We rent crop-spraying drones to farms and contractors. Our crews handle them roughly, load them wet and fly them daily, so we need a six-rotor folding airframe with its spray tank, ready for our own motors, pump and electronics.

1. It carries 16 L (16 kg) of spray and a 6 kg battery, at up to 38 kg take-off mass.
2. Each rotor pulls up to 147 N. Our 762 mm propellers need at least 50 mm between tips. The motor mounts clamp a 40 mm round tube, with the motor's axis 34 mm past its end. Two 4 mm power leads and a 3 mm signal lead run inside to each motor.
3. One person folds and opens it without tools. Folded, without motors and propellers, it fits 1.15 × 1.0 × 0.7 m.
4. Frame and tank together weigh no more than 10 kg.
5. Full, it stands on a 15 degree bank and survives a 1 m/s landing with nothing left bent. Tank and fittings stay 140 mm clear of the ground.
6. Batteries are 12S (44.4 V), up to 100 mm tall, held by 25 mm straps, with QS8 plugs. Full hover draws 90 A, a climb 133 A for seconds. Pump and avionics are fused at 5 A and 3 A.
7. The pump bolts to M4 threads at 72 × 50 mm, its regulator to M3 at 48 × 58 mm. The suction hose is 8 mm outside.
8. It lives with farm chemicals, sun and hosing down. Electronics stay dry.
9. Our depot replaces arms, legs and feet with hand tools.
10. We want 2,000 a year, at a middle price. The maker is a plastics moulder with a small metal shop. Its injection moulds have no unscrewing cores, and its moulds for large hollow parts cannot hold inserts.

**Design reasoning**

**What flight and landing ask**

In a hexagon, neighbouring motors stand as far apart as each stands from the centre. The propellers and their gap need 812 mm, so I put the motor axes at 824 mm and the tube ends at 790 mm. Full thrust then puts 147 N × 0.702 m = 103 N m on the middle of the arm's clamp in the body. That sizes the arms. Landing at 38 kg sizes the legs.

**Where to break the arms**

Open, the tubes span 1,580 mm, so the arms must fold. Folding them down gives a smaller footprint, but the rotor centre would hang 448 mm below the arm plane. With that plane at 545 mm, this leaves 97 mm over the ground for a blade 381 mm long, which would have to be turned level every time. Folding sideways keeps the rotors level and the legs clear.

The pivots sit 376 mm out and 31 mm beside the arm. Neighbouring pivots are 377 mm apart, so a 414 mm outer arm swung through 113.3 degrees lies roughly along one side of the hexagon and ends just beyond the tip of the next hinge. A clip there holds it. A pivot further in would make the folded tube overshoot; one further out would widen the package. The price is an order of opening: an arm opens fully only once its neighbour has left the clip across its hinge.

**A joint that must not fold in the air**

At the pivot the peak moment is 147 N × 0.448 m = 66 N m. A side latch would put it on one wearing hook and a small pin. I use a sleeve that slides up the outer arm and screws over both hinge halves, which form one threaded barrel when open. A cone in the sleeve squeezes their tapered noses onto the tube. The 6 mm pitch on a 48 mm mean diameter gives a lead angle of 2.3 degrees, so friction holds it at rest. Vibration may still loosen it; that is to be tested, and no catch is in the model yet. The sleeve slides 66 mm freely and then takes six turns. That is slower than a latch.

Both halves are PA6-GF30. The outer tube lies in a trough on the fixed half that reaches 62 mm past the pivot. The pin is hardened 420 stainless in flanged polymer bushes.

The outer tube is carbon, 40 × 37 mm, at 116 g. The same section in aluminium would weigh about 200 g, adding half a kilogram over six arms. The inner tube is 6061-T6 aluminium, because the shop can bore and drill it. Just outside the clamp it sees 147 N × 0.667 m = 98 N m over 1,683 mm³, or 58 MPa. Liners in the two tube ends at the fold back the thin walls, give the screws thread and leave a 28 mm way for the leads, with rounded mouths.

**Tying six arms into one body**

A stack of flat plates would need spacers and a separate enclosure. One moulded PA6-GF30 tub does both jobs, with ribbed cradles that bed each tube over 70 mm. A 1.5 mm aluminium top plate closes it into a box. Each arm has a moulded cap and four M4 through bolts, in rows 60 mm apart. An outer bolt takes 147 × 732 / 60 / 2 = 897 N. At 1.5 N m its preload is about 1,875 N, so the cap does not lift when new; what creep in the nylon leaves of it is to be tested. Cap and cradle stay 1.2 mm apart, so the bolts can be drawn up again. One screw pegs each tube against turning and pulling out.

Rubber seals close the arm holes, a silicone gasket runs under the canopy, and slots drain the floor.

**Legs for bad landings**

Four struts splay 20 degrees to skids 596 mm apart. At 3 g each foot takes 38 × 9.81 × 3 / 4 = 280 N. If the skids slide, the bracket's upper bolt hole, 126 mm inboard of the skid, sees 35 N m. Over the net 219 mm³ of an 18 × 1.5 mm tube that is 161 MPa. I estimate a 1 m/s landing at 5.5 g, which scales this to just under 300 MPa. 6061-T6 yields near 240 MPa and would stay bent; 7075-T6 yields near 480 MPa, so struts and skids are 7075-T6. If the feet grip instead, the skids bend at their tees, at an estimated 340 MPa.

**A tank between the struts**

The tank hangs on four M6 bolts under brackets on the struts, so on the ground its weight goes to the legs without crossing the body. In flight the upper struts carry it to the body. HDPE resists the chemicals. A blow mould would suit larger lots; at 2,000 a year I mould the tank rotationally, with a 3.2 mm wall. That process gives no accurate thread, so both necks are injection moulded and spin-welded on. The threaded inserts are set by heat into blind sockets afterwards.

Each M6 bolt tightens on a steel sleeve, not on soft HDPE, and a rubber cushion takes up scatter in the moulding. No spanner reaches the nut once the tank is in, so a square nut sits between two ribs.

The battery lies on a 2 mm aluminium plate on the tank's deck. There are 129 mm between that plate and the lowest part of the body.

**Ninety-eight amps**

Full hover with both fused outlets at their limit is 90 + 5 + 3 = 98 A. The QS8 carries 110 A continuously and 180 A for seconds, which covers a climb's 133 + 8 = 141 A. Red and black 16 mm² leads run from the plug, held high on a rear strut, through a sealed grommet to a round distribution board. The motors' leads lie bare between the two tube ends while an arm is folded; in flight the closed hinge covers them. Daily flexing there is to be tested. The motor rail has no fuse, since a blown one would drop the aircraft; the pack must bring its own protection. Pulling the plug is the only way to switch off. That takes a hand in under the blades, so no drone may be released unless its flight controller keeps the motors stopped until the pilot arms them by remote control, and stops them from there too.

**Tooling at 2,000 a year**

This volume pays for moulds, so brackets, clamps, rungs, clips and hinge halves are injection moulded in one glass-filled nylon. Bores that must fit are reamed or bored afterwards. The sleeve's thread is machined, for want of an unscrewing core. The cap threads are only 1 mm deep, so the caps strip off their cores warm. Plates are laser cut, and aluminium tubes are sawn and drilled in jigs. The leg sockets are milled from aluminium bar. Carbon tube, bushes, plug and fasteners are bought.

**Building and mending it**

The tub takes its inserts, board and seals first, then the inner arms, clamps and top plate. Legs follow, then the plug, the outer arms on their pins, the tank, and last the equipment plate and canopy.

An outer arm comes off with its pivot pin, once the motor's leads are drawn out. For an inner arm, the depot lifts the canopy and equipment plate, unplugs the motor, backs out the pegging screw, slackens four nuts and draws the arm out. A leg unscrews as a unit after the tank is down; on the right one the battery plug is unclamped first. Feet pull off.

**Check against the brief**

- Payload: the tank holds 17 L to its deck; met. Frame, spray and battery make up to 9 + 16 + 6 = 31 kg; whether motors, propellers, pump and electronics fit in the other 7 kg is to be asked of the buyer. The inner tube's 58 MPa is a quarter of yield; fatigue at its holes and the nylon hinges' stress are still to be calculated, and a proof load tested.
- Propeller gap: 824 − 762 = 62 mm, over 50 mm; met.
- Motor mounts and leads: plain 40 mm tube ends and a 28 mm way; met.
- Folded size: about 1,006 × 880 × 625 mm, within 1,150 × 1,000 × 700 mm; met.
- Folding without tools: met by layout. Thread wear under grit is to be tested.
- Mass: the budget is 8.0 kg, and I estimate up to 9.0 kg as built. Both are under 10 kg; to be weighed.
- Bank: the outer foot rings reach 247 mm from the centre. Even with the centre of mass as high as the arms, 545 mm, it tips at 24 degrees, and at 15 degrees it has 247 − 545 × tan 15° = 101 mm left for an off-centre load; met.
- 1 m/s landing: struts and skids stay below yield by estimate with all four feet down; one skid first is still to be calculated. In nylon the leg sockets would be the weak spot: an estimated 45 MPa at 3 g becomes 82 MPa at 5.5 g, over the 63 MPa I allow in damp nylon. So the four sockets are milled from 6061-T6, whose 240 MPa yield bears the 82 MPa, though they are dearer and weigh about 43 g each instead of 18 g. The tub's nylon floor takes the same moment through their screws and inserts, and its stress is still to be calculated. Until then the need is not met, and any stiffening that the floor turns out to want is not in the model. A drop test then decides.
- Ground clearance: 162 mm under the outlet, over 140 mm; met. The hose has those 22 mm to turn in, and its elbow isn't in the model.
- Battery, plug and current: 129 − 100 = 29 mm stay over the battery; met. The current is met at the plug with 12 A in hand, but with only 2 A in the leads, which are rated at 100 A. A climb overloads the leads for seconds; their heating and the board's are to be tested.
- Pump, regulator and hose: M4 threads at 72 × 50 mm, M3 at 48 × 58 mm, a grip for 8 mm hose; met. Both patterns share one centre, so the buyer must say if pump and regulator stack.
- Sun and chemical resistance: to be tested.
- Dry electronics: not met yet, since the floor's slots let a jet in from below. They need baffles, which are not drawn yet; a hosing test then decides.
- Depot repair: met, though a leg means lowering the tank.
- Price: not costed.

design.py (build123d, millimetres) builds the pieces and their assembly, and ends with product, the parts list, where each made piece names the folder of its shop programs. Its other words: bodies: what moves as one, the first standing still; joins: how the copies of a body hold; joints: a tree, each at 0 in the pose drawn; after: joints that move first; holds_by: the pair that keeps a setting, or hand, or load; stops: copies that meet at the end of a range; followers: pushed along until they touch; order: each copy with the way it comes from, and how far; show: about six seconds of the product at work; comes_out: pulls right out; along: threaded on before the wire is fixed; slings: cloth or cord fast to two bodies; in_place: wound, tied or threaded where it sits; limbs: a latch, tab or flap that bends as part of its piece; carries: the load of its use; yearly: how many are made in a year; spec: the ratings, loads, sizes and flows of such a product; tools: tool points with their payload; harnesses: wires and cables with their ends, holds and runs, cut to length. Part 1 of 3:

FILE: design.py
"""Six-arm folding airframe of a 16 L crop-spraying drone, arms folded. +y is the nose."""
import math
from functools import cache

from build123d import *


X, Y, Z = Vector(1, 0, 0), Vector(0, 1, 0), Vector(0, 0, 1)
CUT, KEEP = Mode.SUBTRACT, Mode.INTERSECT
DRAFT, WALL = 0.6, 3
M3_CLEAR, M4_CLEAR, M3_INSERT, M4_INSERT, M3_SINK = 3.4, 4.5, 4, 5, 6.72

# Arms: x runs outward; a hinge's sizes are measured from its pivot
ARM_Z, ARM_ANGLES = 545, range(0, 360, 60)
TUBE_D = 40  # the seat of standard 40 mm motor mounts
TUBE_WALL, INNER_BORE = 1.5, 37.4
ROOT_R, PIVOT_R, TIP_R, PIVOT_Y, FOLD = 85, 376, 790, -31, 113.3
SOCKET_START, SOCKET_D, SOCKET_BORE, CABLE_WAY = -68, 46.5, 40.25, 32
INNER_END, SHELL_START, OUTER_START = -9, -5, -1
HINGE_SCREWS, HINGE_BOSS = (-61, -28), 24
LUG_IN, LUG_OUT, LUG_END, PIN_D, PIN_PLAY = 20.5, 26, (10, -41), 6, 0.06
BUSH_D, BUSH_NIP, BUSH_L, BUSH_FLANGE, BUSH_T = 7, 0.06, 6, 11, 0.5
KNUCKLE = LUG_IN - BUSH_T - 0.1
PIN_TAP, CAP_D, CAP_T = 7, 13, 2.6
PITCH, CREST_R, THREAD_ROOT_R, THREAD_START, THREAD_END = 6, 25, 23, 12, 49
NOSE_START, NOSE_END, NOSE_R, NOSE_TIP_R = 52, 62, 22.9, 21.5
SHELL_EDGE = [(SHELL_START, -14.5), (THREAD_START - 1.5, -14.5), (THREAD_START + 1, -6.5), (NOSE_END - 0.05, -6.5)]
SADDLE_SCREWS, SADDLE_SEAT = (22, 40), 22.6
LINER_BORE, LINER_WAIST, LINER_LAND, LINER_FLANGE, LINER_RIM, LINER_MOUTH, BOND = 28, 30, 7, 1.5, 39.6, 2.5, 0.2
KEY_D, KEY_L, KEY_AT, NOTCH_W = 2, 5, 4, 2.1
OUTER_LINER = dict(d=TUBE_D - 2 * TUBE_WALL - BOND, length=62, screws=[x - OUTER_START for x in SADDLE_SCREWS], ways=[-X],
                   waists=[(6.5, 19.5), (26.5, 37.5), (44.5, 55)])
SOCKET_TAPS = [INNER_END - x for x in reversed(HINGE_SCREWS)]
INNER_LINER = dict(d=INNER_BORE - 0.1, length=SOCKET_TAPS[1] + LINER_LAND / 2, screws=SOCKET_TAPS, ways=[X, Y, -X, -Y],
                   waists=[(6.5, SOCKET_TAPS[0] - LINER_LAND / 2), (SOCKET_TAPS[0] + LINER_LAND / 2, SOCKET_TAPS[1] - LINER_LAND / 2)])
SLEEVE_L, SLEEVE_LOCKED, SLEEVE_TURNS, SLEEVE_RIBS = 65, 13, 17, 36
SLEEVE_THREAD = dict(bore=THREAD_ROOT_R + 0.2, root=CREST_R + 0.3, tip=1.7, pitch=PITCH, angle=60, phase=THREAD_START - SLEEVE_LOCKED + PITCH / 2, relief=(28, 38))
SLEEVE_PARKED = SLEEVE_LOCKED + SLEEVE_TURNS * PITCH
CLIP_AT, CLIP_LUG, CLIP_SEAT, CLIP_W, JAW_T, JAW_END = (2, 38), 15, 16.7, 13, 2.6, 62
CLIP_ANGLE = 150 - FOLD

# Centre body and canopy: heights from the plane of the arms
RIM_Z, APRON_Z, WAIST_Z, KEEL_Z, CHIN_Z, CREASE_Z = 27, 3, -3, -37, -46, 55
ARM_FACE, KEEL_FACE, NOSE_Y, KEEL_NOSE_Y, RIM_EASE = 169, 166, 177, 167, 0.35
PAD_R, SEAL_HOLE, SEAL_DEPTH, SEAL_D, BAND = 168.6, 44, 10, 50, 4.15
GROOVE_IN, GROOVE_W, GROOVE_DEPTH = 2.2, 1.8, 2
CLAMP_R, CLAMP_X, CLAMP_Y, CLAMP_GAP, POST_D = 122, 30, 26, 0.6, 11
SEAT_RIBS, SEAT_RIB_T, HEAD_WELL, HEAD_Z, CLAMP_WASHER = (-34, -26, 0, 26, 34), 2.6, 12.6, -34, 1
PLATE_T, HATCH_R, HATCH_SCREW_R = 1.5, 76, 83
PLATE_Z = RIM_Z - PLATE_T
BOARD_Z, BOARD_D, BOARD_T, BOARD_SCREW_R = -21, 128, 2, 56
LEAD_PADS, LEAD_PITCH, LEAD_HOLE, GROMMET_AT, GROMMET_HOLE, GROMMET_BORE = (16, -10), 14, 5.8, (72, -12), 25, 15
BAY_X, BAY_Y, BAY_DEPTH, PORT_AT, PORT_D, SPRUE_DIMPLE = 54, 83, 6, (0, -73), 12, 8
COVER_SCREW_X, COVER_T, COVER_GAP, FOAM_T, FOAM_IN, FOAM_OUT = 27, 2.5, 1, 1.5, (19, 7.5, 3), (22.5, 11.5, 5)
CANOPY_WALL, WELL_FLOOR, WELL_WASHER = 2.6, 2.5, 0.5
CANOPY_SCREWS = [(sx * x, sy * y) for x, y in ((124, 72), (42, 150)) for sx in (1, -1) for sy in (1, -1)]
ROOF_X = (0, 25, 50, 72, 84, 94, 105, 125, 150, 180)
ROOF = {-185: (43, 42, 41, 38.5, 37, 35.5, 33.5, 29, 22, 13),
        -123: (64, 63, 61, 58, 55.5, 52.5, 49, 42, 34, 24),
        -62: (76, 75, 72.5, 72, 68.5, 62, 56, 50, 42, 32),
        0: (80, 78.5, 76, 77, 74, 65, 57, 52, 45, 36),
        62: (76, 74.5, 72, 74, 69, 58, 53, 49, 42, 32),
        123: (62, 61, 59, 60, 54, 47, 45, 41, 33, 23),
        185: (38, 37, 36, 35, 34, 32.5, 31, 27, 20, 11)}

# Legs: z runs up the struts from the skid, x outward
HALF_TRACK, SKID_Z, SPLAY, STRUT_Y = 298, 15, 20, 68
STRUT_D, SKID_D, LEG_WALL, SKID_L, FOOT_L, FOOT_END = 18, 20, 1.5, 498, 59, 5
STRUT_FOOT, TEE_SCREW, LOWER_RUNG, UPPER_RUNG, BRACKET_SCREW, HOLDER_AT = 10.5, 24, 138, 330, 368, 450
LEG_L = (ARM_Z + KEEL_Z - SKID_Z) / math.cos(math.radians(SPLAY))
LEG_SEAT, LEG_MOUTH, LEG_BOLT, LEG_BORE, FLANGE_T = -9, -42, -28, 18.15, 4
FLANGE_SCREWS = [(x, y) for x in (-21, 1) for y in (-18, 18)]
TEE_BOSS, COLLAR_FLAT, RUNG_W, RUNG_H, RUNG_SCREW_Y, COLLAR_H = 13, 11.5, 11, 16, 52, 25
HOLDER_W, HOLDER_H, HOLDER_BACK, COVER_FOOT = 33, 58, 11.5, 14.3
HOLDER_SCREWS = [(y, z) for y in (-12.8, 12.8) for z in (-23, 23)]
PLUG_T, PLUG_W, PLUG_L, PLUG_MOUTH, PLUG_BACK, PLUG_GRIP = 17, 33, 33, -16.5, 32, (0, -10, 8, 10)  # QS8, 8 mm pins
PLUG_PINS, PLUG_PITCH = 16, 11

# Tank: heights from the floor
TANK_TOP, DECK_Z, TANK_BELT, TANK_ROUND, TANK_WALL = 391, 368, 272, 9, 3.2
SHELF_Z, LUG_UNDER, TANK_BOLT_X, SHELF_T = 310, 288, 156, 4
SPACER_D, SPACER_WALL, SPACER_HOLE, CUSHION_T, CUSHION_NIP, WASHER_D, WASHER_T = 8, 0.8, 8.3, 3, 0.7, 18, 1.6
TANK_NUT_W, TANK_NUT_H, NUT_PLAY, NUT_RIB_T = 10, 5, 0.3, 4  # a square nut M6, DIN 557, between two ribs
SPACER_FOOT = LUG_UNDER - CUSHION_T + CUSHION_NIP
SPACER_L = SHELF_Z + SHELF_T - SPACER_FOOT
FILLER_Y, SHOULDER_Z, NECK_FOOT, COLLAR_Z, NECK_TOP, NECK_D = 247, 383, 391, 394, 428, 108
CAP_Z, CAP_CEILING, CAP_H, GRIP_R = 412, 20, 23, 62.5
NECK_BORE, NECK_HOLE, LEDGE_R, LEDGE_DEPTH = 99.6, 104, 47.5, 2.5
STRAINER_R, STRAINER_T, STRAINER_H, BASKET_R, BASKET_FOOT, BASKET_WALL, SLOT_FOOT = 49.3, 1.5, 60, 43, 35, 1.4, -54
GASKET_IN, GASKET_R, GASKET_BACK, GASKET_NIP = 48, 53, 2, 0.7
GASKET_T = CAP_Z + CAP_CEILING - NECK_TOP
OUTLET_Y, OUTLET_Z, OUTLET_D, OUTLET_L, OUTLET_CEILING, HOSE_D = 188, 174.5, 40, 10, 13.3, 8
SUMP_Z, SUMP_R, OUTLET_HOLE, OUTLET_BORE = 187, 23, 35, 31
CARTRIDGE_Z, CARTRIDGE_D, CARTRIDGE_L = 14.8, 13.5, 6
NECK_THREAD, OUTLET_THREAD = dict(d=NECK_D, pitch=6, length=NECK_TOP - CAP_Z), dict(d=OUTLET_D, pitch=3.5, length=OUTLET_L)
THREAD_DEPTH, THREAD_PLAY = 1, 0.18  # moulded threads with 30 degree flanks, as deep as a cap strips off its core
FILLER, OUTLET = Pos(0, FILLER_Y, CAP_Z), Pos(0, OUTLET_Y, OUTLET_Z + OUTLET_L) * Rot(180, 0, 0)
TETHER_T, TETHER_R, TETHER_REACH, TETHER_STUD, TETHER_W = 1.5, 15, 68, 63.5, 11
TRAY_W, TRAY_REAR, TRAY_FRONT, TRAY_T = 206, -140, 124, 2
STRAP_Y = (-98, -12, 72)
TRAY_SCREWS = [(x, y) for x in (-89, 89) for y in (-131, 112)]
LOOP_PITCH, LOOP_D, LOOP_FLOOR = 36, 13, 2.5
LOOPS = [(125, 0, TANK_TOP, 90), (-125, 0, TANK_TOP, 90), (0, 124, DECK_Z, 0), (0, -148, DECK_Z, 0)]
PUMP_FACE = Plane((0, -197, 308), x_dir=X, z_dir=(-Y).rotate(Axis.X, -15))
PUMP_INSERTS = [(s * x, y) for x, y in ((36, 25), (42, 0), (36, -25)) for s in (1, -1)]
REGULATOR_INSERTS = [(x, y) for x in (-24, 24) for y in (-29, 29)]
LARGE_INSERT, SMALL_INSERT = dict(d=4, across=9, length=10), dict(d=3, across=6, length=8)  # wider than the holes over them, so no screw jacks one out


def around(r, t, angle):
    """The point r along and t beside the arm at that angle."""
    return tuple(Vector(r, t).rotate(Axis.Z, angle))[:2]


def both_sides(half):
    return [*half, *((-x, y) for x, y in reversed(half))]


def four_ways(quarter):
    return both_sides([*((x, -y) for x, y in reversed(quarter)), *quarter])


def between_arms(r):
    return [around(r, 0, a + 30) for a in ARM_ANGLES]


RIM_PLAN = four_ways([(ARM_FACE, 31), (139, 61), around(ARM_FACE, -51, 60), around(ARM_FACE, -20, 60), around(ARM_FACE, 27, 60), (48, NOSE_Y)])
KEEL_PLAN = four_ways([(162, 27), (132, 57), (124, 104), around(KEEL_FACE, -27, 60), around(KEEL_FACE, 27, 60), (45, KEEL_NOSE_Y)])
CHIN_PLAN = both_sides([(84, 112), around(KEEL_FACE, -15, 60), around(KEEL_FACE, 27, 60), (45, KEEL_NOSE_Y)])
CREASE_PLAN = four_ways([(161, 27), (134, 58), (120, 107), (93, 130), (58, 153), (44, 172)])
CLAMP_SCREWS = [around(CLAMP_R + x, y, a) for a in ARM_ANGLES for x in (-CLAMP_X, CLAMP_X) for y in (-CLAMP_Y, CLAMP_Y)]
LINK_R = around(CLAMP_R - CLAMP_X, CLAMP_Y, -30)[0]
NOSE_SLOPE = Vector(0, NOSE_Y - RIM_EASE - KEEL_NOSE_Y, WAIST_Z - KEEL_Z)
NOSE_FACE = Plane(Vector(0, KEEL_NOSE_Y, KEEL_Z) + NOSE_SLOPE / 2, x_dir=-X, z_dir=NOSE_SLOPE.cross(X))
TAIL_FACE = Plane(Rot(0, 0, 180) * NOSE_FACE.location)
FOLDED = Pos(0, PIVOT_Y) * Rot(0, 0, -FOLD) * Pos(0, -PIVOT_Y)
CLIP = Pos(CLIP_AT) * Rot(0, 0, CLIP_ANGLE)
CLIP_REACH = ((Pos(PIVOT_R, 0) * CLIP).inverse() * Rot(0, 0, 60) * Pos(PIVOT_R, 0) * FOLDED).position.X
LEG = Pos(HALF_TRACK, 0, SKID_Z) * Rot(0, -SPLAY, 0)
LEG_TOP_X = (LEG * Pos(0, 0, LEG_L)).position.X
FLANGE_FACE = Plane.XY.rotated((0, SPLAY, 0))
SHELF_X = HALF_TRACK - (SHELF_Z - SKID_Z) * math.tan(math.radians(SPLAY)) - COLLAR_FLAT / math.cos(math.radians(SPLAY))
BRACKET_LEG = Plane(Pos(-SHELF_X, 0, -SHELF_Z) * LEG)
LOOP_PLACES = [Pos(x, y, z) * Rot(0, 0, turn) for x, y, z, turn in LOOPS]
LOOP_FEET = [p * Pos(s * LOOP_PITCH / 2, 0) for p in LOOP_PLACES for s in (1, -1)]
TANK_INSERTS = [*(Pos(x, y, DECK_Z) for x, y in TRAY_SCREWS), *LOOP_FEET, *(PUMP_FACE.location * Pos(p) for p in PUMP_INSERTS)]
SMALL_INSERTS = [PUMP_FACE.location * Pos(p) for p in REGULATOR_INSERTS]


# ---------------------------------------------------------------- features

def level(z):
    return Plane.XY.offset(z)


def rect(x0, y0, x1, y1):
    return [(x0, y0), (x1, y0), (x1, y1), (x0, y1)]


def inset(points, by):
    """An anticlockwise outline with each side moved inward."""
    corners, moved = [Vector(p) for p in points], []
    for a, b, c in zip([corners[-1], *corners], corners, [*corners[1:], corners[0]]):
        m, n = Z.cross(b - a).normalized(), Z.cross(c - b).normalized()
        moved.append(tuple(b + (m + n) * (by / (1 + m.dot(n))))[:2])
    return moved


def outline(points, plane=Plane.XY, radius=0):
    with BuildSketch(plane) as sketch:
        Polygon(*points, align=None)
        if radius:
            fillet(sketch.vertices(), radius)
    return sketch.sketch


def turned(profile, plane=Plane.XY, mode=Mode.ADD):
    """Revolves a profile of (radius, height) about the plane's normal."""
    section = outline(profile, Plane(plane.origin, x_dir=plane.x_dir, z_dir=-plane.y_dir))
    revolve(section, Axis(plane.origin, plane.z_dir), mode=mode)


def boss(at, way, d, length, draft=DRAFT, mode=Mode.ADD):
    """A round boss, or one at each of a list of points, of diameter d at its foot; it narrows by the draft."""
    tip = d / 2 - length * math.tan(math.radians(draft))
    planes = [Plane(p, z_dir=way) for p in (at if isinstance(at, list) else [at])]
    add([Solid.make_cone(d / 2, tip, length, p) if draft else Solid.make_cylinder(d / 2, length, p) for p in planes], mode=mode)


def pad(points, plane, height, draft=DRAFT, radius=0, mode=Mode.ADD):
    """An outline raised from the plane, or sunk into it; it narrows by the draft."""
    ease = abs(height) * math.tan(math.radians(draft))
    loft([outline(points, plane, radius), outline(inset(points, ease), plane.offset(height), radius)], ruled=True, mode=mode)


def hole(at, way, d, depth, draft=0):
    boss(at, way, d, depth, draft, CUT)


def lead_in(at, way, d):
    """A 30 degree chamfer at the mouth of a bore."""
    hole(at, way, d + 1.1, 1.8, 30)


def cross_hole(at, way, d, span=60):
    hole(Vector(at) - way * (span / 2), way, d, span)


def rib(a, b, top, foot, thick=2):
    """An upright rib from a to b that thickens toward its foot."""
    a, b = Vector(*a), Vector(*b)
    root = thick / 2 + abs(top - foot) * math.tan(math.radians(DRAFT))
    section = outline(both_sides([(root, foot), (thick / 2, top)]), Plane(a, x_dir=Z.cross(b - a), z_dir=b - a))
    extrude(section, (b - a).length)


def thread_turn(r0, w0, r1, pitch=PITCH, angle=60, ease=0):
    """One right-hand turn of a groove, w0 wide on its floor at radius r0, open at r1; ease is the floor's draft."""
    w1 = w0 + 2 * abs(r1 - r0) * math.tan(math.radians(angle / 2))
    with BuildPart() as turn:
        with BuildLine():
            Helix(pitch, pitch, r0)
        sweep(outline([(r0, -w0 / 2), (r1, -w1 / 2), (r1, w1 / 2), (r0 - ease, w0 / 2)], Plane.XZ), is_frenet=True)
    return turn.part


def cut_thread(blank, bore, root, tip, pitch, angle, phase, relief):
    """A blank, mouth at z = 0, with its bore sized and threaded."""
    groove, (start, end) = thread_turn(root, tip, bore - 0.3, pitch, angle), relief
    with BuildPart() as nut:
        add(blank)
        turned([(0, 0), (bore + 1, 0), (bore, 1), (bore, end), (0, end)], mode=CUT)
        hole((0, 0, start), Z, 2 * root + 0.2, end - start)  # run-out of the thread, which is cut for want of an unscrewing core
        for n in range(-1, math.ceil((start - phase) / pitch + 0.4)):
            add(Pos(0, 0, phase + n * pitch) * groove, mode=CUT)
    return nut.part


# ---------------------------------------------------------------- centre body

@cache
def tub(depth=0):
    """The body's faceted form: its skin at depth 0, its room at depth 1."""
    floor = WALL * depth
    with BuildPart() as form:
        loft([outline(inset(KEEL_PLAN, 2.6 * depth), level(KEEL_Z + floor)),
              outline(inset(RIM_PLAN, RIM_EASE + BAND * depth), level(WAIST_Z)),
              outline(inset(RIM_PLAN, BAND * depth), level(RIM_Z))], ruled=True)
        for turn in (0, 180):
            loft([outline(inset(CHIN_PLAN, 2.6 * depth + step), level(z + floor).rotated((0, 0, turn))) for z, step in ((KEEL_Z, 0), (CHIN_Z, 3.5))], ruled=True)
        loft([outline(inset(rect(-BAY_X, -BAY_Y, BAY_X, BAY_Y), step - floor), level(KEEL_Z + floor + z)) for z, step in ((-1, 0), (BAY_DEPTH, 1))], ruled=True, mode=CUT)  # ribbed bay
    return form.part


@cache
def over_seam(sunk=0):
    """All that lies above the seam between body and canopy, which dips at the tail."""
    seam = [(-260, APRON_Z), (-176, APRON_Z), (-161, RIM_Z), (260, RIM_Z)]
    with BuildPart() as room:
        extrude(outline([*((y + 0.55 * sunk, z - sunk) for y, z in seam), (260, 160), (-260, 160)], Plane.YZ), 260, both=True)
    return room.part


def seam_band(width, low, high, lean=0):
    """A band that follows the seam, from low to high above it."""
    under, over = over_seam(-low), over_seam(-high)
    with BuildPart() as band:
        for side, mode in ((-1, Mode.ADD), (1, CUT)):
            loft([outline(inset(RIM_PLAN, GROOVE_IN + side * (width / 2 - narrow)), level(z)) for z, narrow in ((0, lean), (RIM_Z + 3, 0))], ruled=True, mode=mode)
        add(under, mode=KEEP)
        add(over, mode=CUT)
    return band.part


def cradle():
    """Ribs that bed an arm tube over 70 mm, with the clamp bolts' four posts and the limit post"""
    near, far = CLAMP_R - CLAMP_X, CLAMP_R + CLAMP_X
    posts = [(r, t) for r in (near, far) for t in (-CLAMP_Y, CLAMP_Y)]
    with BuildPart() as ribs:
        for x in SEAT_RIBS:
            rib((CLAMP_R + x, -CLAMP_Y), (CLAMP_R + x, CLAMP_Y), -CLAMP_GAP, CHIN_Z, SEAT_RIB_T)
        for t in (-CLAMP_Y, CLAMP_Y):
            rib((near, t), (far, t), -CLAMP_GAP, CHIN_Z)
        rib((near, CLAMP_Y), around(near, -CLAMP_Y, 60), -8, CHIN_Z)
        boss((ROOT_R - 2.1, 0, -16), -Z, 4, 28, -DRAFT)
        rib((ROOT_R - 2, 0), (CLAMP_R + SEAT_RIBS[0], 0), -TUBE_D / 2 - 1, CHIN_Z)
        boss([(*p, -CLAMP_GAP) for p in posts], -Z, POST_D, 45, -DRAFT)
        boss([(*p, HEAD_Z + WALL) for p in posts], -Z, HEAD_WELL + 4.6, 14, -DRAFT)
        hole((ROOT_R + 0.5, 0, 0), X, TUBE_D, 80)
    return ribs.part


def drains(by=0):
    """Six slots in the floor; each passes under a rib between two cradles and drains both its sides"""
    with BuildPart() as slots:
        for a in ARM_ANGLES:
            pad(inset(rect(LINK_R - 6, -1.7, LINK_R + 6, 1.7), -by), level(KEEL_Z).rotated((0, 0, a + 30)), WALL, 3, 1.2)
    return slots.part


def leg_bosses():
    """Four cross-ribbed bosses over a leg socket"""
    with BuildPart() as bosses:
        boss([(x, y, KEEL_Z) for x, y in FLANGE_SCREWS], Z, 10.5, 12.5)
        for a, b in ((0, 3), (1, 2)):
            rib(FLANGE_SCREWS[a], FLANGE_SCREWS[b], KEEL_Z + 11, KEEL_Z)
    return bosses.part


def arm_pads(d, by):
    """Round seats for the root seals, flush with the upright band of the wall."""
    ease = RIM_EASE * (RIM_Z - KEEL_Z) / (RIM_Z - WAIST_Z)
    with BuildPart() as pads:
        for a in ARM_ANGLES:
            boss(around(ARM_FACE - 12, 0, a), around(1, 0, a), d, 13, 0)
        loft([outline(inset(RIM_PLAN, by + e), level(z)) for e, z in ((ease, KEEL_Z), (RIM_EASE, WAIST_Z))], ruled=True, mode=KEEP)
    return pads.part


def side_recess(points, face, depth, radius):
    """A recess in the nose or the tail, drafted along y."""
    way = Y * -math.copysign(1, face.z_dir.Y)
    loft([outline(inset(points, d / 40), Plane(Pos(way * d) * face.location), radius) for d in (-0.5, depth)], mode=CUT)


@cache
def body_moulding():
    skin, room, half_way, above, groove = tub(), tub(1), tub(0.5), over_seam(), seam_band(GROOVE_W, -GROOVE_DEPTH, 1)
    bed, feet, pads, backs = cradle(), leg_bosses(), arm_pads(SEAL_D + 1.6, 0), arm_pads(SEAL_HOLE + 1, BAND)
    legs = [(x, y) for x in (-LEG_TOP_X, LEG_TOP_X) for y in (-STRUT_Y, STRUT_Y)]
    board_posts = [(x, y, BOARD_Z) for x, y in between_arms(BOARD_SCREW_R)]
    heads, slots = [(x, y, HEAD_Z) for x, y in CLAMP_SCREWS], drains()
    with BuildPart() as ribs:
        add([*(Rot(0, 0, a) * bed for a in ARM_ANGLES), *(Pos(x, y) * Rot(0, 0, 180 * (x < 0)) * feet for x, y in legs)])
        boss(board_posts, -Z, 8, 10, -DRAFT)
        for x in (-COVER_SCREW_X, COVER_SCREW_X):  # pads for the nose cover's inserts
            extrude(outline([(x + u, v) for u, v in both_sides([(5, -32), (4.5, 5)])], NOSE_FACE), -4.5)
        add(half_way, mode=KEEP)
    with BuildPart() as grid:  # ribs of the underside
        for x in (-18, 18):
            rib((x, -BAY_Y - 1), (x, BAY_Y + 1), KEEL_Z + 0.5, KEEL_Z + 7, 1.8)
        for y in (-58, -20, 20, 58):
            rib((-BAY_X - 1, y), (BAY_X + 1, y), KEEL_Z + 0.5, KEEL_Z + 7, 1.8)
    with BuildPart() as flute:  # in the chin's corners
        loft([outline(rect(KEEL_FACE + x, -t, KEEL_FACE + 4, t), level(z)) for z, x, t in ((CHIN_Z - 1, -5, 2.2), (KEEL_Z, -1.1, 2), (-29, -0.5, 1.8))], ruled=True)
    with BuildPart() as body:
        add([skin, pads])
        add(room, mode=CUT)
        add(backs, mode=CUT)
        add(above, mode=CUT)
        add(groove, mode=CUT)
        add([Rot(0, 0, a) * Pos(0, s * t) * flute.part for a, s in ((60, 1), (120, -1), (240, 1), (300, -1)) for t in (-6, 2, 10, 18)], mode=CUT)
        side_recess(rect(-34, -14.5, 34, 14.5), TAIL_FACE, 0.6, 3)
        for x in range(-26, 27, 13):
            side_recess(rect(x - 1.6, -12.5, x + 1.6, 12.5), TAIL_FACE, 2, 1.2)
        side_recess(rect(-19, -8, 19, 8), NOSE_FACE, 5, 3)  # camera window
        hole([(0, y, CHIN_Z) for y in (-140, 140)], Z, 3, WALL)  # drains
        hole((*GROMMET_AT, KEEL_Z), Z, GROMMET_HOLE, WALL)
        add([grid.part, ribs.part])
        add(slots, mode=CUT)
        hole((*PORT_AT, KEEL_Z + BAY_DEPTH), Z, PORT_D, WALL)  # the pump's lead comes up beside the board, at its socket
        boss((0, 0, KEEL_Z + BAY_DEPTH + WALL), Z, SPRUE_DIMPLE + 2, 1.2, 60)
        hole(heads, -Z, HEAD_WELL, 13, -DRAFT)
        hole(heads, Z, M4_CLEAR, -HEAD_Z, -DRAFT)
        hole([(x + math.copysign(1, x) * u, y + v, KEEL_Z) for x, y in legs for u, v in FLANGE_SCREWS], Z, M4_INSERT, 10)
        hole(board_posts, -Z, M3_INSERT, 7)
    return body.part


def make_centre_body():
    moulding = body_moulding()
    with BuildPart() as body:
        add(moulding)
        turned([(0, 0), (SPRUE_DIMPLE / 2, 0), (0, 0.3 * SPRUE_DIMPLE)], level(KEEL_Z + BAY_DEPTH), CUT)  # where the sprue is drilled off
        hole([NOSE_FACE.from_local_coords((s * COVER_SCREW_X, 0, 0)) for s in (1, -1)], -NOSE_FACE.z_dir, M3_INSERT, 5)
        for a in ARM_ANGLES:
            hole(around(ARM_FACE, 0, a), around(-1, 0, a), SEAL_HOLE, SEAL_DEPTH)
    return body.part


@cache
def hood(depth=0):
    """The canopy's form: a faceted skirt under a roof with a spine and two ridges."""
    with BuildPart() as roof:
        for y, heights in ROOF.items():
            with BuildSketch(Plane.XZ.offset(-y)):
                with BuildLine():
                    half = [(x, z - CANOPY_WALL * depth) for x, z in zip(ROOF_X, heights)]
                    points = [Vector(p) for p in (*((-x, z) for x, z in half[:0:-1]), *half)]
                    add(Edge.make_spline(points, parameters=[p.X for p in points]))
                    Polyline(points[0], (-ROOF_X[-1], -5), (ROOF_X[-1], -5), points[-1])
                make_face()
        loft()
    with BuildPart() as form:
        loft([outline(inset(plan, by), level(z)) for plan, by, z in (
            (RIM_PLAN, 3.2 * depth - 0.3, 0), (RIM_PLAN, 3.2 * depth, RIM_Z), (CREASE_PLAN, CANOPY_WALL * depth, CREASE_Z), (CREASE_PLAN, CANOPY_WALL * depth + 1, 90))], ruled=True)
        add(roof.part, mode=KEEP)
        if not depth:
            fillet(form.faces().sort_by(SortBy.AREA)[-1].edges(), 3)
    return form.part


@cache
def make_canopy():
    skin, room, half_way, above = hood(), hood(1), hood(0.5), over_seam()
    with BuildPart() as wells:
        for x, y in CANOPY_SCREWS:
            boss((x, y, RIM_Z), Z, 9.6, 40, -DRAFT)
        add(half_way, mode=KEEP)
    with BuildPart() as canopy:
        add(skin)
        add(room, mode=CUT)
        add(above, mode=KEEP)
        add(wells.part)
        for x, y in CANOPY_SCREWS:
            hole((x, y, RIM_Z + WELL_FLOOR), Z, 6.3, 40, -DRAFT)
            hole((x, y, RIM_Z), Z, M3_CLEAR, WELL_FLOOR)
    return canopy.part


def make_canopy_gasket():  # squeezed by a sixth
    band = seam_band(GROOVE_W - 0.4, -GROOVE_DEPTH, 0.4)
    with BuildPart() as gasket:
        add(band)
    return gasket.part


def make_arm_clamp():  # it bears on the tube alone, 1.2 clear of the cradle, so that its four through bolts can always be drawn up
    top, reach = PLATE_Z, SEAT_RIBS[-1] + 2
    with BuildPart() as clamp:
        boss((-reach, 0, 0), X, TUBE_D + 2 * WALL, 2 * reach, 0)
        extrude(outline(rect(-reach, -30, reach, 30), level(CLAMP_GAP)), 30, taper=DRAFT, mode=KEEP)
        extrude(outline(rect(-CLAMP_X, -CLAMP_Y - 2, CLAMP_X, CLAMP_Y + 2), level(CLAMP_GAP)), WALL, taper=1)
        boss((0, 0, 19), Z, 9, top - 19)
        for x in (-CLAMP_X, CLAMP_X):
            rib((x, -CLAMP_Y), (x, CLAMP_Y), top, CLAMP_GAP, 3)
            for y in (-CLAMP_Y, CLAMP_Y):
                boss((x, y, CLAMP_GAP), Z, POST_D + 0.5, top - CLAMP_GAP)
                hole((x, y, top), -Z, M4_CLEAR, top, -DRAFT)
        cross_hole((0, 0, 0), X, TUBE_D, 100)
        hole((0, 0, 0), Z, M3_INSERT, 30)
    return clamp.part


def make_root_seal():
    bore, lip = TUBE_D / 2 - 0.45, SEAL_D / 2
    with BuildPart() as seal:
        turned([(bore + 0.8, -5), (SEAL_HOLE / 2 - 0.4, -5), (SEAL_HOLE / 2 + 0.2, -4), (SEAL_HOLE / 2 + 0.2, 0), (lip, 0), (lip, 3), (lip - 2, 5.5), (bore + 0.8, 5.5), (bore, 4), (bore, -4)])
    return seal.part


def make_top_plate():
    with BuildPart() as plate:
        with BuildSketch():
            Polygon(*inset(RIM_PLAN, BAND + 0.8), align=None)
            RegularPolygon(HATCH_R, 12, major_radius=False, rotation=15, mode=CUT)
            with Locations(*CLAMP_SCREWS):
                Circle(2.4, mode=CUT)
            with Locations(*CANOPY_SCREWS, *between_arms(HATCH_SCREW_R)):
                Circle(2.1, mode=CUT)
            with PolarLocations(CLAMP_R, 6):
                RectangleRounded(40, 28, 6, mode=CUT)
        extrude(amount=PLATE_T)
    return plate.part


def make_equipment_plate():  # carries the buyer's flight controller
    with BuildPart() as plate:
        with BuildSketch() as sketch:
            RegularPolygon(HATCH_SCREW_R + 8, 12, major_radius=False)  # its flats drop between the clamps' nuts, however these are turned
            fillet(sketch.vertices(), 8)
            with Locations(*between_arms(HATCH_SCREW_R)):
                Circle(M3_CLEAR / 2 + 0.1, mode=CUT)
            with PolarLocations(58, 6):
                RectangleRounded(11, 26, 3, mode=CUT)
        extrude(amount=PLATE_T)
    return plate.part


def make_nose_cover():  # blanks the camera window
    with BuildPart() as cover:
        extrude(outline(rect(-33, -12, 33, 12), radius=5), COVER_T, taper=5)
        extrude(outline(rect(-18.8, -7.4, 18.8, 7.4), Plane.XY.reverse(), 3), 2.5, taper=3)
        extrude(outline(rect(-17.4, -6, 17.4, 6), level(-2.5), 2), 2.5, taper=3, mode=CUT)
        for x in (-COVER_SCREW_X, COVER_SCREW_X):
            boss((x, 0, 0), -Z, 7.5, COVER_GAP, 5)
            cross_hole((x, 0, 0), Z, M3_CLEAR)
    return cover.part


def make_nose_gasket():  # squeezed by a third
    with BuildPart() as gasket:
        with BuildSketch():
            for (x, y, r), mode in ((FOAM_OUT, Mode.ADD), (FOAM_IN, CUT)):
                RectangleRounded(2 * x, 2 * y, r, mode=mode)
        extrude(amount=FOAM_T)
    return gasket.part


def make_power_board():
    with BuildPart() as board:
        with BuildSketch():
            Circle(BOARD_D / 2)
            with Locations(*between_arms(BOARD_SCREW_R)):
                Circle(1.6, mode=CUT)
            with Locations(LEAD_PADS), GridLocations(0, LEAD_PITCH, 1, 2):
                Circle(LEAD_HOLE / 2, mode=CUT)
        extrude(amount=BOARD_T)
    return board.part


# ---------------------------------------------------------------- arms

def key_notch(x, way):
    """A notch for the liner's key pin at x, open that way"""
    with BuildSketch(Plane((x + 3 * way, 0, 0), x_dir=X, z_dir=-Y)) as slot:
        SlotCenterToCenter(6.4, NOTCH_W)
    extrude(slot.sketch, TUBE_D, mode=CUT)


def make_inner_tube():
    with BuildPart() as tube:
        with BuildSketch(Plane.YZ.offset(ROOT_R - PIVOT_R)):
            Circle(TUBE_D / 2)
            Circle(TUBE_D / 2 - TUBE_WALL, mode=CUT)
        extrude(amount=PIVOT_R - ROOT_R + INNER_END - LINER_FLANGE)
        hole((INNER_END - LINER_FLANGE, 0, 0), -X, INNER_BORE, INNER_LINER["length"])  # bored to size for the liner
        key_notch(INNER_END - KEY_AT, 1)
        for x in HINGE_SCREWS:
            for way in (Y, Z):
                cross_hole((x, 0, 0), way, M3_CLEAR)
        hole((CLAMP_R - PIVOT_R, 0, 0), Z, M3_CLEAR, TUBE_D)  # the retaining screw's tip pegs the tube here
    return tube.part


def make_outer_tube():
    """Stock roll-wrapped carbon tube; its mandrel holds the bore to 0.05, and its supplier cuts, notches and drills it with diamond tools."""
    with BuildPart() as tube:
        with BuildSketch(Plane.YZ.offset(OUTER_START + LINER_FLANGE)):
            Circle(TUBE_D / 2)
            Circle(TUBE_D / 2 - TUBE_WALL, mode=CUT)
        extrude(amount=TIP_R - PIVOT_R - OUTER_START - LINER_FLANGE)
        key_notch(OUTER_START + KEY_AT, -1)
        for x in SADDLE_SCREWS:
            hole((x, 0, 0), -Y, M3_CLEAR, TUBE_D)
    return tube.part


def spool(d, length, screws, ways, waists):
    """A liner whose lands back a tube's wall and give each screw 4.4 mm of thread. Its flange stops on the tube's end, a pin keys it,
    and the motor's leads run in over its rounded mouth."""
    with BuildPart() as liner:
        turned([(LINER_BORE / 2, 0), (LINER_RIM / 2, 0), (LINER_RIM / 2, LINER_FLANGE), (d / 2, LINER_FLANGE), (d / 2, length - 0.5), (d / 2 - 0.5, length), (LINER_BORE / 2, length)])
        fillet(liner.edges().filter_by(GeomType.CIRCLE).group_by(Axis.Z)[0].sort_by(SortBy.RADIUS)[0], LINER_MOUTH)
        for low, high in waists:
            turned(rect(LINER_WAIST / 2, low, d, high), mode=CUT)
        for way in ways:
            hole([Z * z + way * 10 for z in screws], way, 3, 10)
        hole((0, 0, KEY_AT), -X, KEY_D, d)
    return liner.part


def make_tube_liner():
    return spool(**OUTER_LINER)


def make_socket_liner():
    return spool(**INNER_LINER)


def make_arm_bung():
    """Shuts the inner tube at the hinge and grips the motor's two leads and its throttle lead; a skin closes each way until it is slit for its lead"""
    r = LINER_BORE / 2
    with BuildPart() as bung:
        turned([(0, -1.5), (r + 1.5, -1.5), (r + 1.5, 0.2), (r + 0.5, 1), (r + 0.5, 10), (r - 0.5, 12), (r - 2.5, 12), (r - 2.7, 4), (0, 4)])
        for angle, d in ((60, 4), (180, 3), (300, 4)):
            hole((*around(6, 0, angle), -0.6), Z, d, 5)
    return bung.part


@cache
def threaded_barrel():
    """The lock thread and tapered nose that the two halves of an open hinge make together."""
    groove = thread_turn(THREAD_ROOT_R, 2.2, CREST_R + 0.3)
    with BuildPart() as barrel:
        turned([(0, SHELL_START - 1), (NOSE_R, SHELL_START - 1), (NOSE_R, THREAD_START - 1), (CREST_R, THREAD_START + 0.5), (CREST_R, THREAD_END - 2),
                (NOSE_R, THREAD_END), (NOSE_R, NOSE_START), (NOSE_TIP_R, NOSE_END), (0, NOSE_END)])
        for z in range(THREAD_START - PITCH, THREAD_END + 3, PITCH):
            add(Pos(0, 0, z) * groove, mode=CUT)
    return Plane.YZ * barrel.part


@cache
def trough(wall=0):
    """The room that the outer tube and the knuckle swing into, or that room with a wall round it."""
    r, lean = TUBE_D / 2 + 0.1 + wall, math.tan(math.radians(1))
    back = [(SHELL_START + x - wall, y) for x, y in ((0.2, 26), (-0.4, -14), (-4, -24), (-8, -50))]
    with BuildPart() as room:
        with BuildSketch(Plane.YZ.offset(-20)):
            Circle(r)
            Polygon((0, -r), (0, r), (-55, r + 55 * lean), (-55, -r - 55 * lean), align=None)
        extrude(amount=100)
        extrude(outline([*back, (75, -50), (75, 26)]), 30, both=True, mode=KEEP)
    return room.part


def fork_lead_in(by=0):
    """Bevels on the inner edges of the pivot lugs, which lead the knuckle in"""
    (x, y), low, high = LUG_END, LUG_IN - 0.6 + by, LUG_IN + 1.4 + by
    with BuildPart() as bevels:
        extrude(outline([(y + 3, -low), (y + 3, low), (y - 0.5, high), (y - 40, high + 1), (y - 40, -high - 1), (y - 0.5, -high)], Plane.YZ.offset(-10 - by)), x + 12 + 2 * by)
        loft([outline([(x - 3, -low - e), (x + 0.5, -high - e), (x + 0.5, high + e), (x - 3, low + e)], Plane.XZ.offset(t)) for t, e in ((24 - by, 0), (2 - y, 0.4))])
    return bevels.part


def lug_coring():
    """Pockets between the ribs that fan out from the pivot and cross the lug."""
    walls = trough(WALL)
    fan = [[tuple(Vector(0, PIVOT_Y) + Vector(r, 0).rotate(Axis.Z, a + d))[:2] for r, d in ((8, -8), (far, -12), (far, 12), (8, 8))]
           for a, far in ((75, 16), (108, 17), (141, 18), (174, 14.5), (204, 13.5))]
    with BuildPart() as pockets:
        for up in (1, -1):
            for points in (rect(-5, -11, -0.5, 13), rect(2.5, -11, 7, 13), rect(-5.5, 15, 7.5, 21), rect(-5.5, 23.2, 7.5, 27.6),
                           [(-16, -11.5), (-7, -11.5), (-7, -2), (-16, -8.8)]):
                pad(points, level(up * LUG_OUT), -24.5 * up)
            pad(rect(CLIP_AT[0] - 2.8, 30.4, CLIP_AT[0] + 2.8, 33.6), level(up * CLIP_LUG), -13.5 * up)
        add(walls, mode=CUT)
        hole((-20, 0, 0), X, SOCKET_D - 0.5, 14)
        for up in (1, -1):
            for points in fan:
                pad(points, level(up * LUG_OUT), -2.6 * up, 2)
    return pockets.part


def back_coring():
    """Pockets between the level ribs on the lug's back."""
    walls = trough(2.6)
    with BuildPart() as pockets:
        for z in range(-18, 19, 9):
            pad(rect(-37, z - 3.4, -10, z + 3.4), Plane.YZ.offset(-20), 13, 1)
        add(walls, mode=CUT)
        hole((-20, 0, 0), X, SOCKET_D + 3.4, 14, -1)
    return pockets.part


@cache
def fixed_hinge_moulding():
    barrel, room, top, back, bevels = threaded_barrel(), trough(), lug_coring(), back_coring(), fork_lead_in()
    lug = [(10, 30), (-8, 30), (-9, 0), (-19, -8), (-17, LUG_END[1]), LUG_END]
    with BuildPart() as hinge:
        add(barrel)
        extrude(outline(rect(0, -5, 70, 30)), 30, both=True, mode=KEEP)
        r = SOCKET_D / 2
        turned([(0, SOCKET_START), (r + 0.7, SOCKET_START), (r + 0.7, SOCKET_START + 2), (r, SOCKET_START + 2.7), (r, -17), (r + 1.7, -7), (0, -7)], Plane.YZ)
        extrude(outline(rect(SOCKET_START, -60, NOSE_END, 60)), 30, both=True, taper=DRAFT, mode=KEEP)
        extrude(outline(lug, radius=4), LUG_OUT, both=True, taper=DRAFT)
        extrude(outline(rect(CLIP_AT[0] - 5.5, 22, CLIP_AT[0] + 5.5, CLIP_AT[1] + 5.5), radius=5), CLIP_LUG, both=True, taper=DRAFT)
        for way in (Y, -Y, Z, -Z):
            boss([X * x + way * 21 for x in HINGE_SCREWS], way, 9, HINGE_BOSS - 21, 8)
        for way in (Z, -Z):
            boss(X * (sum(HINGE_SCREWS) / 2) + way * 21, way, 16, 3.3, 8)
        for pockets in (room, top, back, bevels):
            add(pockets, mode=CUT)
        hole((SOCKET_START - 1, 0, 0), X, SOCKET_BORE - 0.2, INNER_END - SOCKET_START + 1, 0.55)
        lead_in((SOCKET_START, 0, 0), X, SOCKET_BORE)
        hole((INNER_END, 0, 0), X, CABLE_WAY, 5, 1)
        cross_hole((0, PIVOT_Y, 0), Z, PIN_D - 0.5)
        for way in (Z, -Z):
            hole(CLIP_AT, way, 4.2, LUG_OUT, -DRAFT)
    return hinge.part


def make_fixed_hinge():
    moulding = fixed_hinge_moulding()
    with BuildPart() as hinge:
        add(moulding)
        hole((INNER_END, 0, 0), -X, SOCKET_BORE, 70)
        for way in (Y, Z):
            hole([X * x - way * HINGE_BOSS for x in HINGE_SCREWS], way, M3_CLEAR, 2 * HINGE_BOSS)
        cross_hole((0, PIVOT_Y, 0), Z, PIN_D)
    return hinge.part


@cache
def moving_hinge_moulding():
    barrel = threaded_barrel()
    with BuildPart() as fins:
        for z in (k * (KNUCKLE - 1.4) / 2 for k in range(-2, 3)):
            extrude(outline([(-13, z - 2.2), (-13, z + 2.2), (-40, z + 1.6), (-40, z - 1.6)], Plane.YZ), 12, both=True)
        with BuildSketch():
            with Locations((1.2, PIVOT_Y - 0.8)):
                Circle(6.7)
            Polygon((1, -14), (1, PIVOT_Y - 1.4), (7.85, PIVOT_Y - 1.4), (9.8, -14), align=None)
        extrude(amount=KNUCKLE, both=True, mode=KEEP)
    with BuildPart() as hinge:
        add(barrel)
        extrude(outline([(-6.5, -13), (-6.5, PIVOT_Y - 1.4), (5.7, PIVOT_Y - 1.4), (7, -13)]), KNUCKLE, both=True)
        boss((0, PIVOT_Y, -KNUCKLE), Z, 12, 2 * KNUCKLE, 0)
        add(fins.part)
        extrude(outline([*SHELL_EDGE, (NOSE_END - 0.5, -42), (SHELL_START - 1.3, -42)]), 30, both=True, mode=KEEP)
        cross_hole((0, 0, 0), X, TUBE_D + 0.2, 140)
        for z in (-12, -4, 4, 12):  # coring behind the knuckle
            extrude(outline(rect(-4, z - 3, 2.6, z + 3), Plane((0, -10, 0), x_dir=-X, z_dir=Y), 1), -15.5, taper=1, mode=CUT)
        for way in (Z, -Z):
            hole((0, PIVOT_Y, 0), way, BUSH_D - 0.7, KNUCKLE, -DRAFT)
            lead_in(Y * PIVOT_Y + way * KNUCKLE, -way, BUSH_D - 0.4)
        for x in SADDLE_SCREWS:
            turned([(0, 19), (M3_CLEAR / 2, 19), (M3_CLEAR / 2, SADDLE_SEAT - (M3_SINK - M3_CLEAR) / 2), (3.5, SADDLE_SEAT + 3.5 - M3_SINK / 2), (3.7, 26), (0, 26)], Plane((x, 0, 0), z_dir=-Y), CUT)
    return hinge.part


def make_moving_hinge():
    moulding = moving_hinge_moulding()
    with BuildPart() as hinge:
        add(moulding)
        cross_hole((0, PIVOT_Y, 0), Z, BUSH_D)
    return hinge.part


@cache
def lock_sleeve_moulding():
    cone, tip = NOSE_START - SLEEVE_LOCKED, NOSE_END - SLEEVE_LOCKED
    with BuildPart() as sleeve:
        turned([(THREAD_ROOT_R + 0.15, 0), (28.4, 0), (27.9, 44), (25.2, 56), (24.4, 57), (24.3, SLEEVE_L - 1), (23.3, SLEEVE_L),
                (20.25, SLEEVE_L), (20.4, tip + 6), (NOSE_TIP_R - 0.4, tip + 3), (NOSE_R - 0.19, cone + 1.5)])  # 3 mm of cone to take up wear
        flute = Solid.make_cylinder(1.5, 50, Plane((29.3, 0, 3), z_dir=(-0.012, 0, 1)))
        with PolarLocations(0, SLEEVE_RIBS):
            add(flute, mode=CUT)
    return sleeve.part


def make_lock_sleeve():
    nut, cone = cut_thread(lock_sleeve_moulding(), **SLEEVE_THREAD), NOSE_START - SLEEVE_LOCKED
    with BuildPart() as sleeve:
        add(nut)
        turned([(0, cone - 1), (SLEEVE_THREAD["bore"], cone - 1), (NOSE_R + 0.02, cone), (NOSE_R - 0.4, cone + 2.6), (0, cone + 2.6)], mode=CUT)
    return sleeve.part


def make_pivot_pin():
    with BuildPart() as pin:
        Cylinder((PIN_D - PIN_PLAY) / 2, 2 * LUG_OUT)
        chamfer(pin.edges().filter_by(GeomType.CIRCLE), 0.4)
        for way in (Z, -Z):
            turned([(0, 0), (1.5, 0), (1.5, PIN_TAP), (1.25, PIN_TAP), (1.25, PIN_TAP + 2), (0, PIN_TAP + 2.75)], Plane(way * LUG_OUT, z_dir=-way), CUT)
    return pin.part


def make_pivot_cap():
    with BuildPart() as cap:
        turned([(M3_CLEAR / 2, 0), (CAP_D / 2, 0), (CAP_D / 2, CAP_T - 1), (CAP_D / 2 - 1, CAP_T), (M3_SINK / 2, CAP_T), (M3_CLEAR / 2, CAP_T - (M3_SINK - M3_CLEAR) / 2)])
    return cap.part


@cache
def make_arm_clip():
    """A fork that swivels on the hinge's lug, a latticed web, and two jaws that each reach 2.2 over the next arm's tube and hold it against a pull of 40 N."""
    seat, r, half = Vector(CLIP_REACH, 0), TUBE_D / 2 + 0.1, CLIP_W / 2

    def on_jaw(radius, angle):
        return seat + Vector(radius, 0).rotate(Axis.Z, angle)

    def side(y):
        e = abs(y) * math.tan(math.radians(DRAFT))
        with BuildSketch(Plane.XZ.offset(y)) as sketch:
            with BuildLine():
                Polyline((9 + e, 0), (9 + e, CLIP_LUG - 4), (6, CLIP_LUG + e), (-6.5 + e, CLIP_LUG + e), (-6.5 + e, 24 - e), (8, 24 - e), (20, 18.5 - e))
                ThreePointArc((20, 18.5 - e), (35, 16 - e), on_jaw(r + JAW_T - e, 120))
                ThreePointArc(on_jaw(r + JAW_T - e, 120), on_jaw(r + JAW_T - e, 90), on_jaw(r + JAW_T - e, JAW_END + 3))
                Polyline(on_jaw(r + JAW_T - e, JAW_END + 3), seat + (19 - e, 28.5 - 2 * e), seat + (21 - 2 * e, 26), on_jaw(r + e, JAW_END))
                ThreePointArc(on_jaw(r + e, JAW_END), on_jaw(r + e, 120), on_jaw(r + e, 180))
                mirror(about=Plane.XZ)
            make_face()
        return sketch.sketch

    with BuildPart() as clip:
        loft([side(y) for y in (-half, 0, half)], ruled=True)
        for y in (-half, half):
            with BuildSketch(Plane((25.5, y, 0), x_dir=X, z_dir=(0, -y, 0))):
                with GridLocations(7.6, 7.4, 4, 4):
                    Rectangle(5.8, 5.6)
            extrude(amount=half, taper=1, mode=CUT)
            for s in (1, -1):
                for points in ([(6.5, 17), (8.5, 15.8), (20, 15.8), (8, 21.5), (6.5, 21.5)], [(41.6, 6), (46.5, 16), (41.6, 14.6)]):
                    pad([(x, s * z) for x, z in points[::s]], Plane.XZ.offset(y), (1.2 - half) * y / half, 1, mode=CUT)
            extrude(outline([(-7, y / 2.6), (-2.5, y * 1.08), (-7, y * 1.08)]), 25, both=True, mode=CUT)
        cross_hole((0, 0, 0), Z, 4.2)
        hole((0, 0, CLIP_SEAT), Z, 7.4, 8, -DRAFT)
        with BuildSketch(level(-25)):
            RegularPolygon(3.65, 6, major_radius=False)
        extrude(amount=25 - CLIP_SEAT, taper=DRAFT, mode=CUT)
    return clip.part


# ---------------------------------------------------------------- legs

STRUT_HOLES = (TEE_SCREW, UPPER_RUNG, BRACKET_SCREW, LEG_L + LEG_BOLT)


def make_leg_strut():
    with BuildPart() as strut:
        with BuildSketch(level(STRUT_FOOT)):
            Circle(STRUT_D / 2)
            Circle(STRUT_D / 2 - LEG_WALL, mode=CUT)
        extrude(amount=LEG_L + LEG_SEAT - STRUT_FOOT)
        for z in STRUT_HOLES:
            cross_hole((0, 0, z), X, M3_CLEAR)
    return strut.part

def make_skid():
    with BuildPart() as skid:
        with BuildSketch(Plane.XZ):
            Circle(SKID_D / 2)
            Circle(SKID_D / 2 - LEG_WALL, mode=CUT)
        extrude(amount=SKID_L / 2, both=True)
        for y in (-STRUT_Y, STRUT_Y):
            cross_hole((0, y, 0), X, M3_CLEAR)
    return skid.part


def make_leg_socket():
    """Milled from bar; a solid wedge braces the strut's boss on the flange."""
    with BuildPart() as socket:
        boss((0, 0, LEG_MOUTH), Z, 25, 50, 0)
        loft([outline(rect(-10.4, -y, 7.9, y), level(z)) for z, y in ((-28, 5), (4, 21))])
        split(bisect_by=FLANGE_FACE, keep=Keep.BOTTOM)
        extrude(outline(rect(-27, -23.5, 7, 23.5), FLANGE_FACE, 5), -FLANGE_T)
        for turn in (0, 180):  # flats for the leg bolt's head and nut
            extrude(outline(rect(COLLAR_FLAT, -10, 15, 10), level(LEG_MOUTH).rotated((0, 0, turn))), 22, mode=CUT)
        turned([(0, LEG_MOUTH), (LEG_BORE / 2, LEG_MOUTH), (LEG_BORE / 2, LEG_SEAT), (0, LEG_SEAT + 0.3 * LEG_BORE)], mode=CUT)
        lead_in((0, 0, LEG_MOUTH), Z, LEG_BORE)
        hole((0, 0, LEG_SEAT), Z, 15.5, 20)
        cross_hole((0, 0, LEG_BOLT), X, M3_CLEAR)
        for x, y in FLANGE_SCREWS:
            hole(FLANGE_FACE.from_local_coords((x, y, 0)), -FLANGE_FACE.z_dir, M4_CLEAR, FLANGE_T)
        for x, y in FLANGE_SCREWS[2:]:  # the outer screws' heads sink into the wedge
            hole(FLANGE_FACE.from_local_coords((x, y, -FLANGE_T)), -FLANGE_FACE.z_dir, 9.2, 15)
    return socket.part


def make_skid_tee():
    """One of two like shells that two bolts draw shut round skid and strut."""
    with BuildPart() as tee:
        turned([(0, -18), (13.6, -18), (13.6, -15), (12.7, -14), (12.7, 14), (13.6, 15), (13.6, 18), (0, 18)], Plane.XZ)
        turned([(0, 0), (11.7, 0), (11.7, 30), (12.6, 31), (12.6, 34), (0, 34)])
        for z in (0, TEE_SCREW):
            boss((9, 0, z), X, 9.5, TEE_BOSS - 9, 8)
        extrude(outline(rect(-17.6, -20, 17.6, 33.6), Plane.YZ.offset(0.3)), 15, taper=1, mode=KEEP)
        cross_hole((0, 0, 0), Y, SKID_D)
        hole((0, 0, 0), Z, STRUT_D, 40)
        for z in (0, TEE_SCREW):
            cross_hole((0, 0, z), X, M3_CLEAR)
    return tee.part


def make_skid_foot():
    r, bore = SKID_Z, SKID_D / 2 - 0.5
    with BuildPart() as foot:
        turned([(bore + 0.6, 0), (11.7, 0), (14.2, 27), (13, 28), (13, 30), (r, 31.5), (r, 41), (13, 42.5), (13, 44.5), (r, 46), (r, 54), (11.5, FOOT_L), (0, FOOT_L),
                (0, FOOT_L - FOOT_END), (bore, FOOT_L - FOOT_END), (bore, 2)])
        fillet([e for e in foot.edges().filter_by(GeomType.CIRCLE) if e.radius > 14], 1.5)
    return foot.part


@cache
def rung_moulding():
    """A trussed bar with a slit collar at each end."""
    with BuildPart() as rung:
        extrude(outline(rect(-RUNG_W / 2, -STRUT_Y, RUNG_W / 2, STRUT_Y)), RUNG_H / 2, both=True, taper=DRAFT)
        for way in (Z, -Z):
            for y in (-STRUT_Y, STRUT_Y):
                boss((0, y, 0), way, 2 * COLLAR_FLAT, COLLAR_H / 2, 1.2)
                hole((0, y, 0), way, STRUT_D - 0.7, COLLAR_H / 2, -1.2)
                lead_in(Y * y + way * (COLLAR_H / 2), -way, STRUT_D)
            windows = [[(-3 * s, y + 8.5 * s), (-3 * s, y - 8.5 * s), (3 * s, y - s), (3 * s, y + s)] for y, s in ((-25, 1), (-12.5, -1), (0, 1), (12.5, -1), (25, 1))]
            slits = [[(s * x, s * y) for x, y in [(-3, 36.5), (3, 29), *both_sides([(3, 46), (1.2, 48), (1.2, 61)])]] for s in (1, -1)]
            for points in windows + slits:
                loft([outline(inset(points, -z / 90), level(way.Z * z)) for z in (0, COLLAR_H / 2)], mode=CUT)
    return rung.part


def make_lower_rung():
    moulding = rung_moulding()
    with BuildPart() as rung:
        add(moulding)
        for s in (1, -1):
            cross_hole((0, s * STRUT_Y, 0), Z, STRUT_D)
            cross_hole((0, s * RUNG_SCREW_Y, 0), X, M3_CLEAR)
    return rung.part


def make_upper_rung():
    plain = make_lower_rung()
    with BuildPart() as rung:
        add(plain)
        for y in (-STRUT_Y, STRUT_Y):
            cross_hole((0, y, 0), X, M3_CLEAR)
    return rung.part


@cache
def tank_bracket_moulding():
    """A gusseted shelf that leans with the strut; the tank hangs under it."""
    def back(n, z):
        return (n / math.cos(math.radians(SPLAY)) - z * math.tan(math.radians(SPLAY)), z)

    def cheeks(by, mode):
        loft([outline(both_sides([(17.5 - by - ease, -1), (11.5 - by - ease, 60)]), Plane.YZ.offset(x)) for x, ease in ((-35, 0), (1, 0.8))], mode=mode)

    rib_y = (TANK_NUT_W + NUT_PLAY + NUT_RIB_T) / 2
    rib_ends = [(x, NUT_RIB_T / 2 + (x + SHELF_X - TANK_BOLT_X) * math.tan(math.radians(DRAFT))) for x in (-35, 0)]
    with BuildPart() as pocket:
        extrude(outline([back(-WALL, SHELF_T), back(-WALL, 59), (-34, 59), (-34, SHELF_T)], Plane.XZ), 20, both=True)
        cheeks(2.5, KEEP)
        for y in (-rib_y, rib_y):  # ribs that keep the nut from turning
            loft([outline(rect(y - t, 0, y + t, SHELF_T + TANK_NUT_H), Plane.YZ.offset(x)) for x, t in rib_ends], mode=CUT)
    with BuildPart() as bracket:
        extrude(outline([(0, 0), back(0, 55), back(-WALL - 1, 55), (-31, SHELF_T), (-31, 0)], Plane.XZ), 20, both=True)
        cheeks(0, KEEP)
        add(pocket.part, mode=CUT)
        boss(BRACKET_LEG.from_local_coords((-COLLAR_FLAT, 0, BRACKET_SCREW)), BRACKET_LEG.x_dir, 12, 4, 26)
        cross_hole(BRACKET_LEG.from_local_coords((0, 0, BRACKET_SCREW)), BRACKET_LEG.z_dir, STRUT_D)
    return bracket.part


def make_tank_bracket():
    moulding = tank_bracket_moulding()
    with BuildPart() as bracket:
        add(moulding)
        for z in (UPPER_RUNG, BRACKET_SCREW):
            hole(BRACKET_LEG.from_local_coords((0, 0, z)), -BRACKET_LEG.x_dir, M3_CLEAR, COLLAR_FLAT + WALL + 1)
        hole((TANK_BOLT_X - SHELF_X, 0, 0), Z, SPACER_HOLE, SHELF_T)
    return bracket.part


def make_plug_holder():
    """One of two like shells that four bolts draw shut round a strut; z points away from the strut."""
    plan = rect(-HOLDER_W / 2, -HOLDER_H / 2, HOLDER_W / 2, HOLDER_H / 2)
    with BuildPart() as holder:
        extrude(outline(plan, level(0.4), 3), HOLDER_BACK - 0.4, taper=1)
        pad(four_ways([(14.3, 18.6), (8.6, 18.6), (8.6, 25.5)]), level(0.4), STRUT_D / 2 - 0.2, 1, 1, CUT)
        cross_hole((0, 0, 0), Y, STRUT_D)
        for x, y in HOLDER_SCREWS:
            hole((x, y, HOLDER_BACK), -Z, M3_CLEAR, HOLDER_BACK, -DRAFT)
    return holder.part


def plug_seat():
    with BuildPart() as seat:
        pad(rect(-45, -PLUG_W / 2 - 1, 45, PLUG_W / 2 + 1), level(HOLDER_BACK), PLUG_T, 3)
        pad(inset(rect(*PLUG_GRIP), 0.2), level(HOLDER_BACK + PLUG_T), -0.6, 3, mode=CUT)  # a key in the plug's finger grip
    return seat.part


def make_plug_cover():
    foot, w, half, seat = HOLDER_BACK + 0.3, HOLDER_W / 2, PLUG_W / 2 + 3.2, plug_seat()
    with BuildPart() as cover:
        pad(rect(-w, -HOLDER_H / 2, w, HOLDER_H / 2), level(foot), COVER_FOOT - foot, 1, 3)
        pad(rect(-w + 0.2, -half, w - 0.2, half), level(foot), PLUG_T + 2.2, 1, 1.5)
        add(seat, mode=CUT)
        hole([(x, y, foot) for x, y in HOLDER_SCREWS], Z, M3_CLEAR, WALL)
    return cover.part


# ---------------------------------------------------------------- tank

def faceted(facets, radius, grow):
    """A round-edged block, symmetric in x, from its facets: (a point, the normal's bearing from +x, its rise)."""
    with BuildPart() as block:
        with Locations((0, 0, 300)):
            Box(520, 760, 360)
        for (x, y, z), bearing, rise in facets:
            n = X.rotate(Axis.Y, -rise).rotate(Axis.Z, bearing)
            for s in (1, -1) if abs(n.X) > 1e-6 else (1,):
                split(bisect_by=Plane((s * x, y, z), z_dir=(s * n.X, n.Y, n.Z)).offset(-radius), keep=Keep.BOTTOM)
        offset(amount=radius + grow, kind=Kind.ARC)
    return block.part


TANK_PLAN = {"side": (177, 0), "rear": (0, -214), "rear corner": (137, -214), "front corner": (178, 150), "front": (0, 223)}
TANK_SLOPES = {"side": (0, 2, -62), "rear": (-90, 15, -50), "rear corner": (-36, 19, -45), "front corner": (33, 20, -30), "front": (90, 21, -3)}
STRUT_SIDES = [Pos(0, y) * Rot(0, 0, turn) for turn in (-90, 90) for y in (-STRUT_Y, STRUT_Y)]


def side_pocket(floor, half, back, grow, flare=2.5):
    """A pocket in the tank's side that is open upward; y points outward."""
    plan, bevel = inset(rect(-half, back, half, 210), -grow), 1 + 0.6 * grow
    with BuildPart() as pocket:
        loft([outline(inset(plan, by), level(floor + z - grow), 7 + grow - by) for z, by in ((0, bevel), (bevel, 0), (100, -flare))], ruled=True)
    return pocket.part
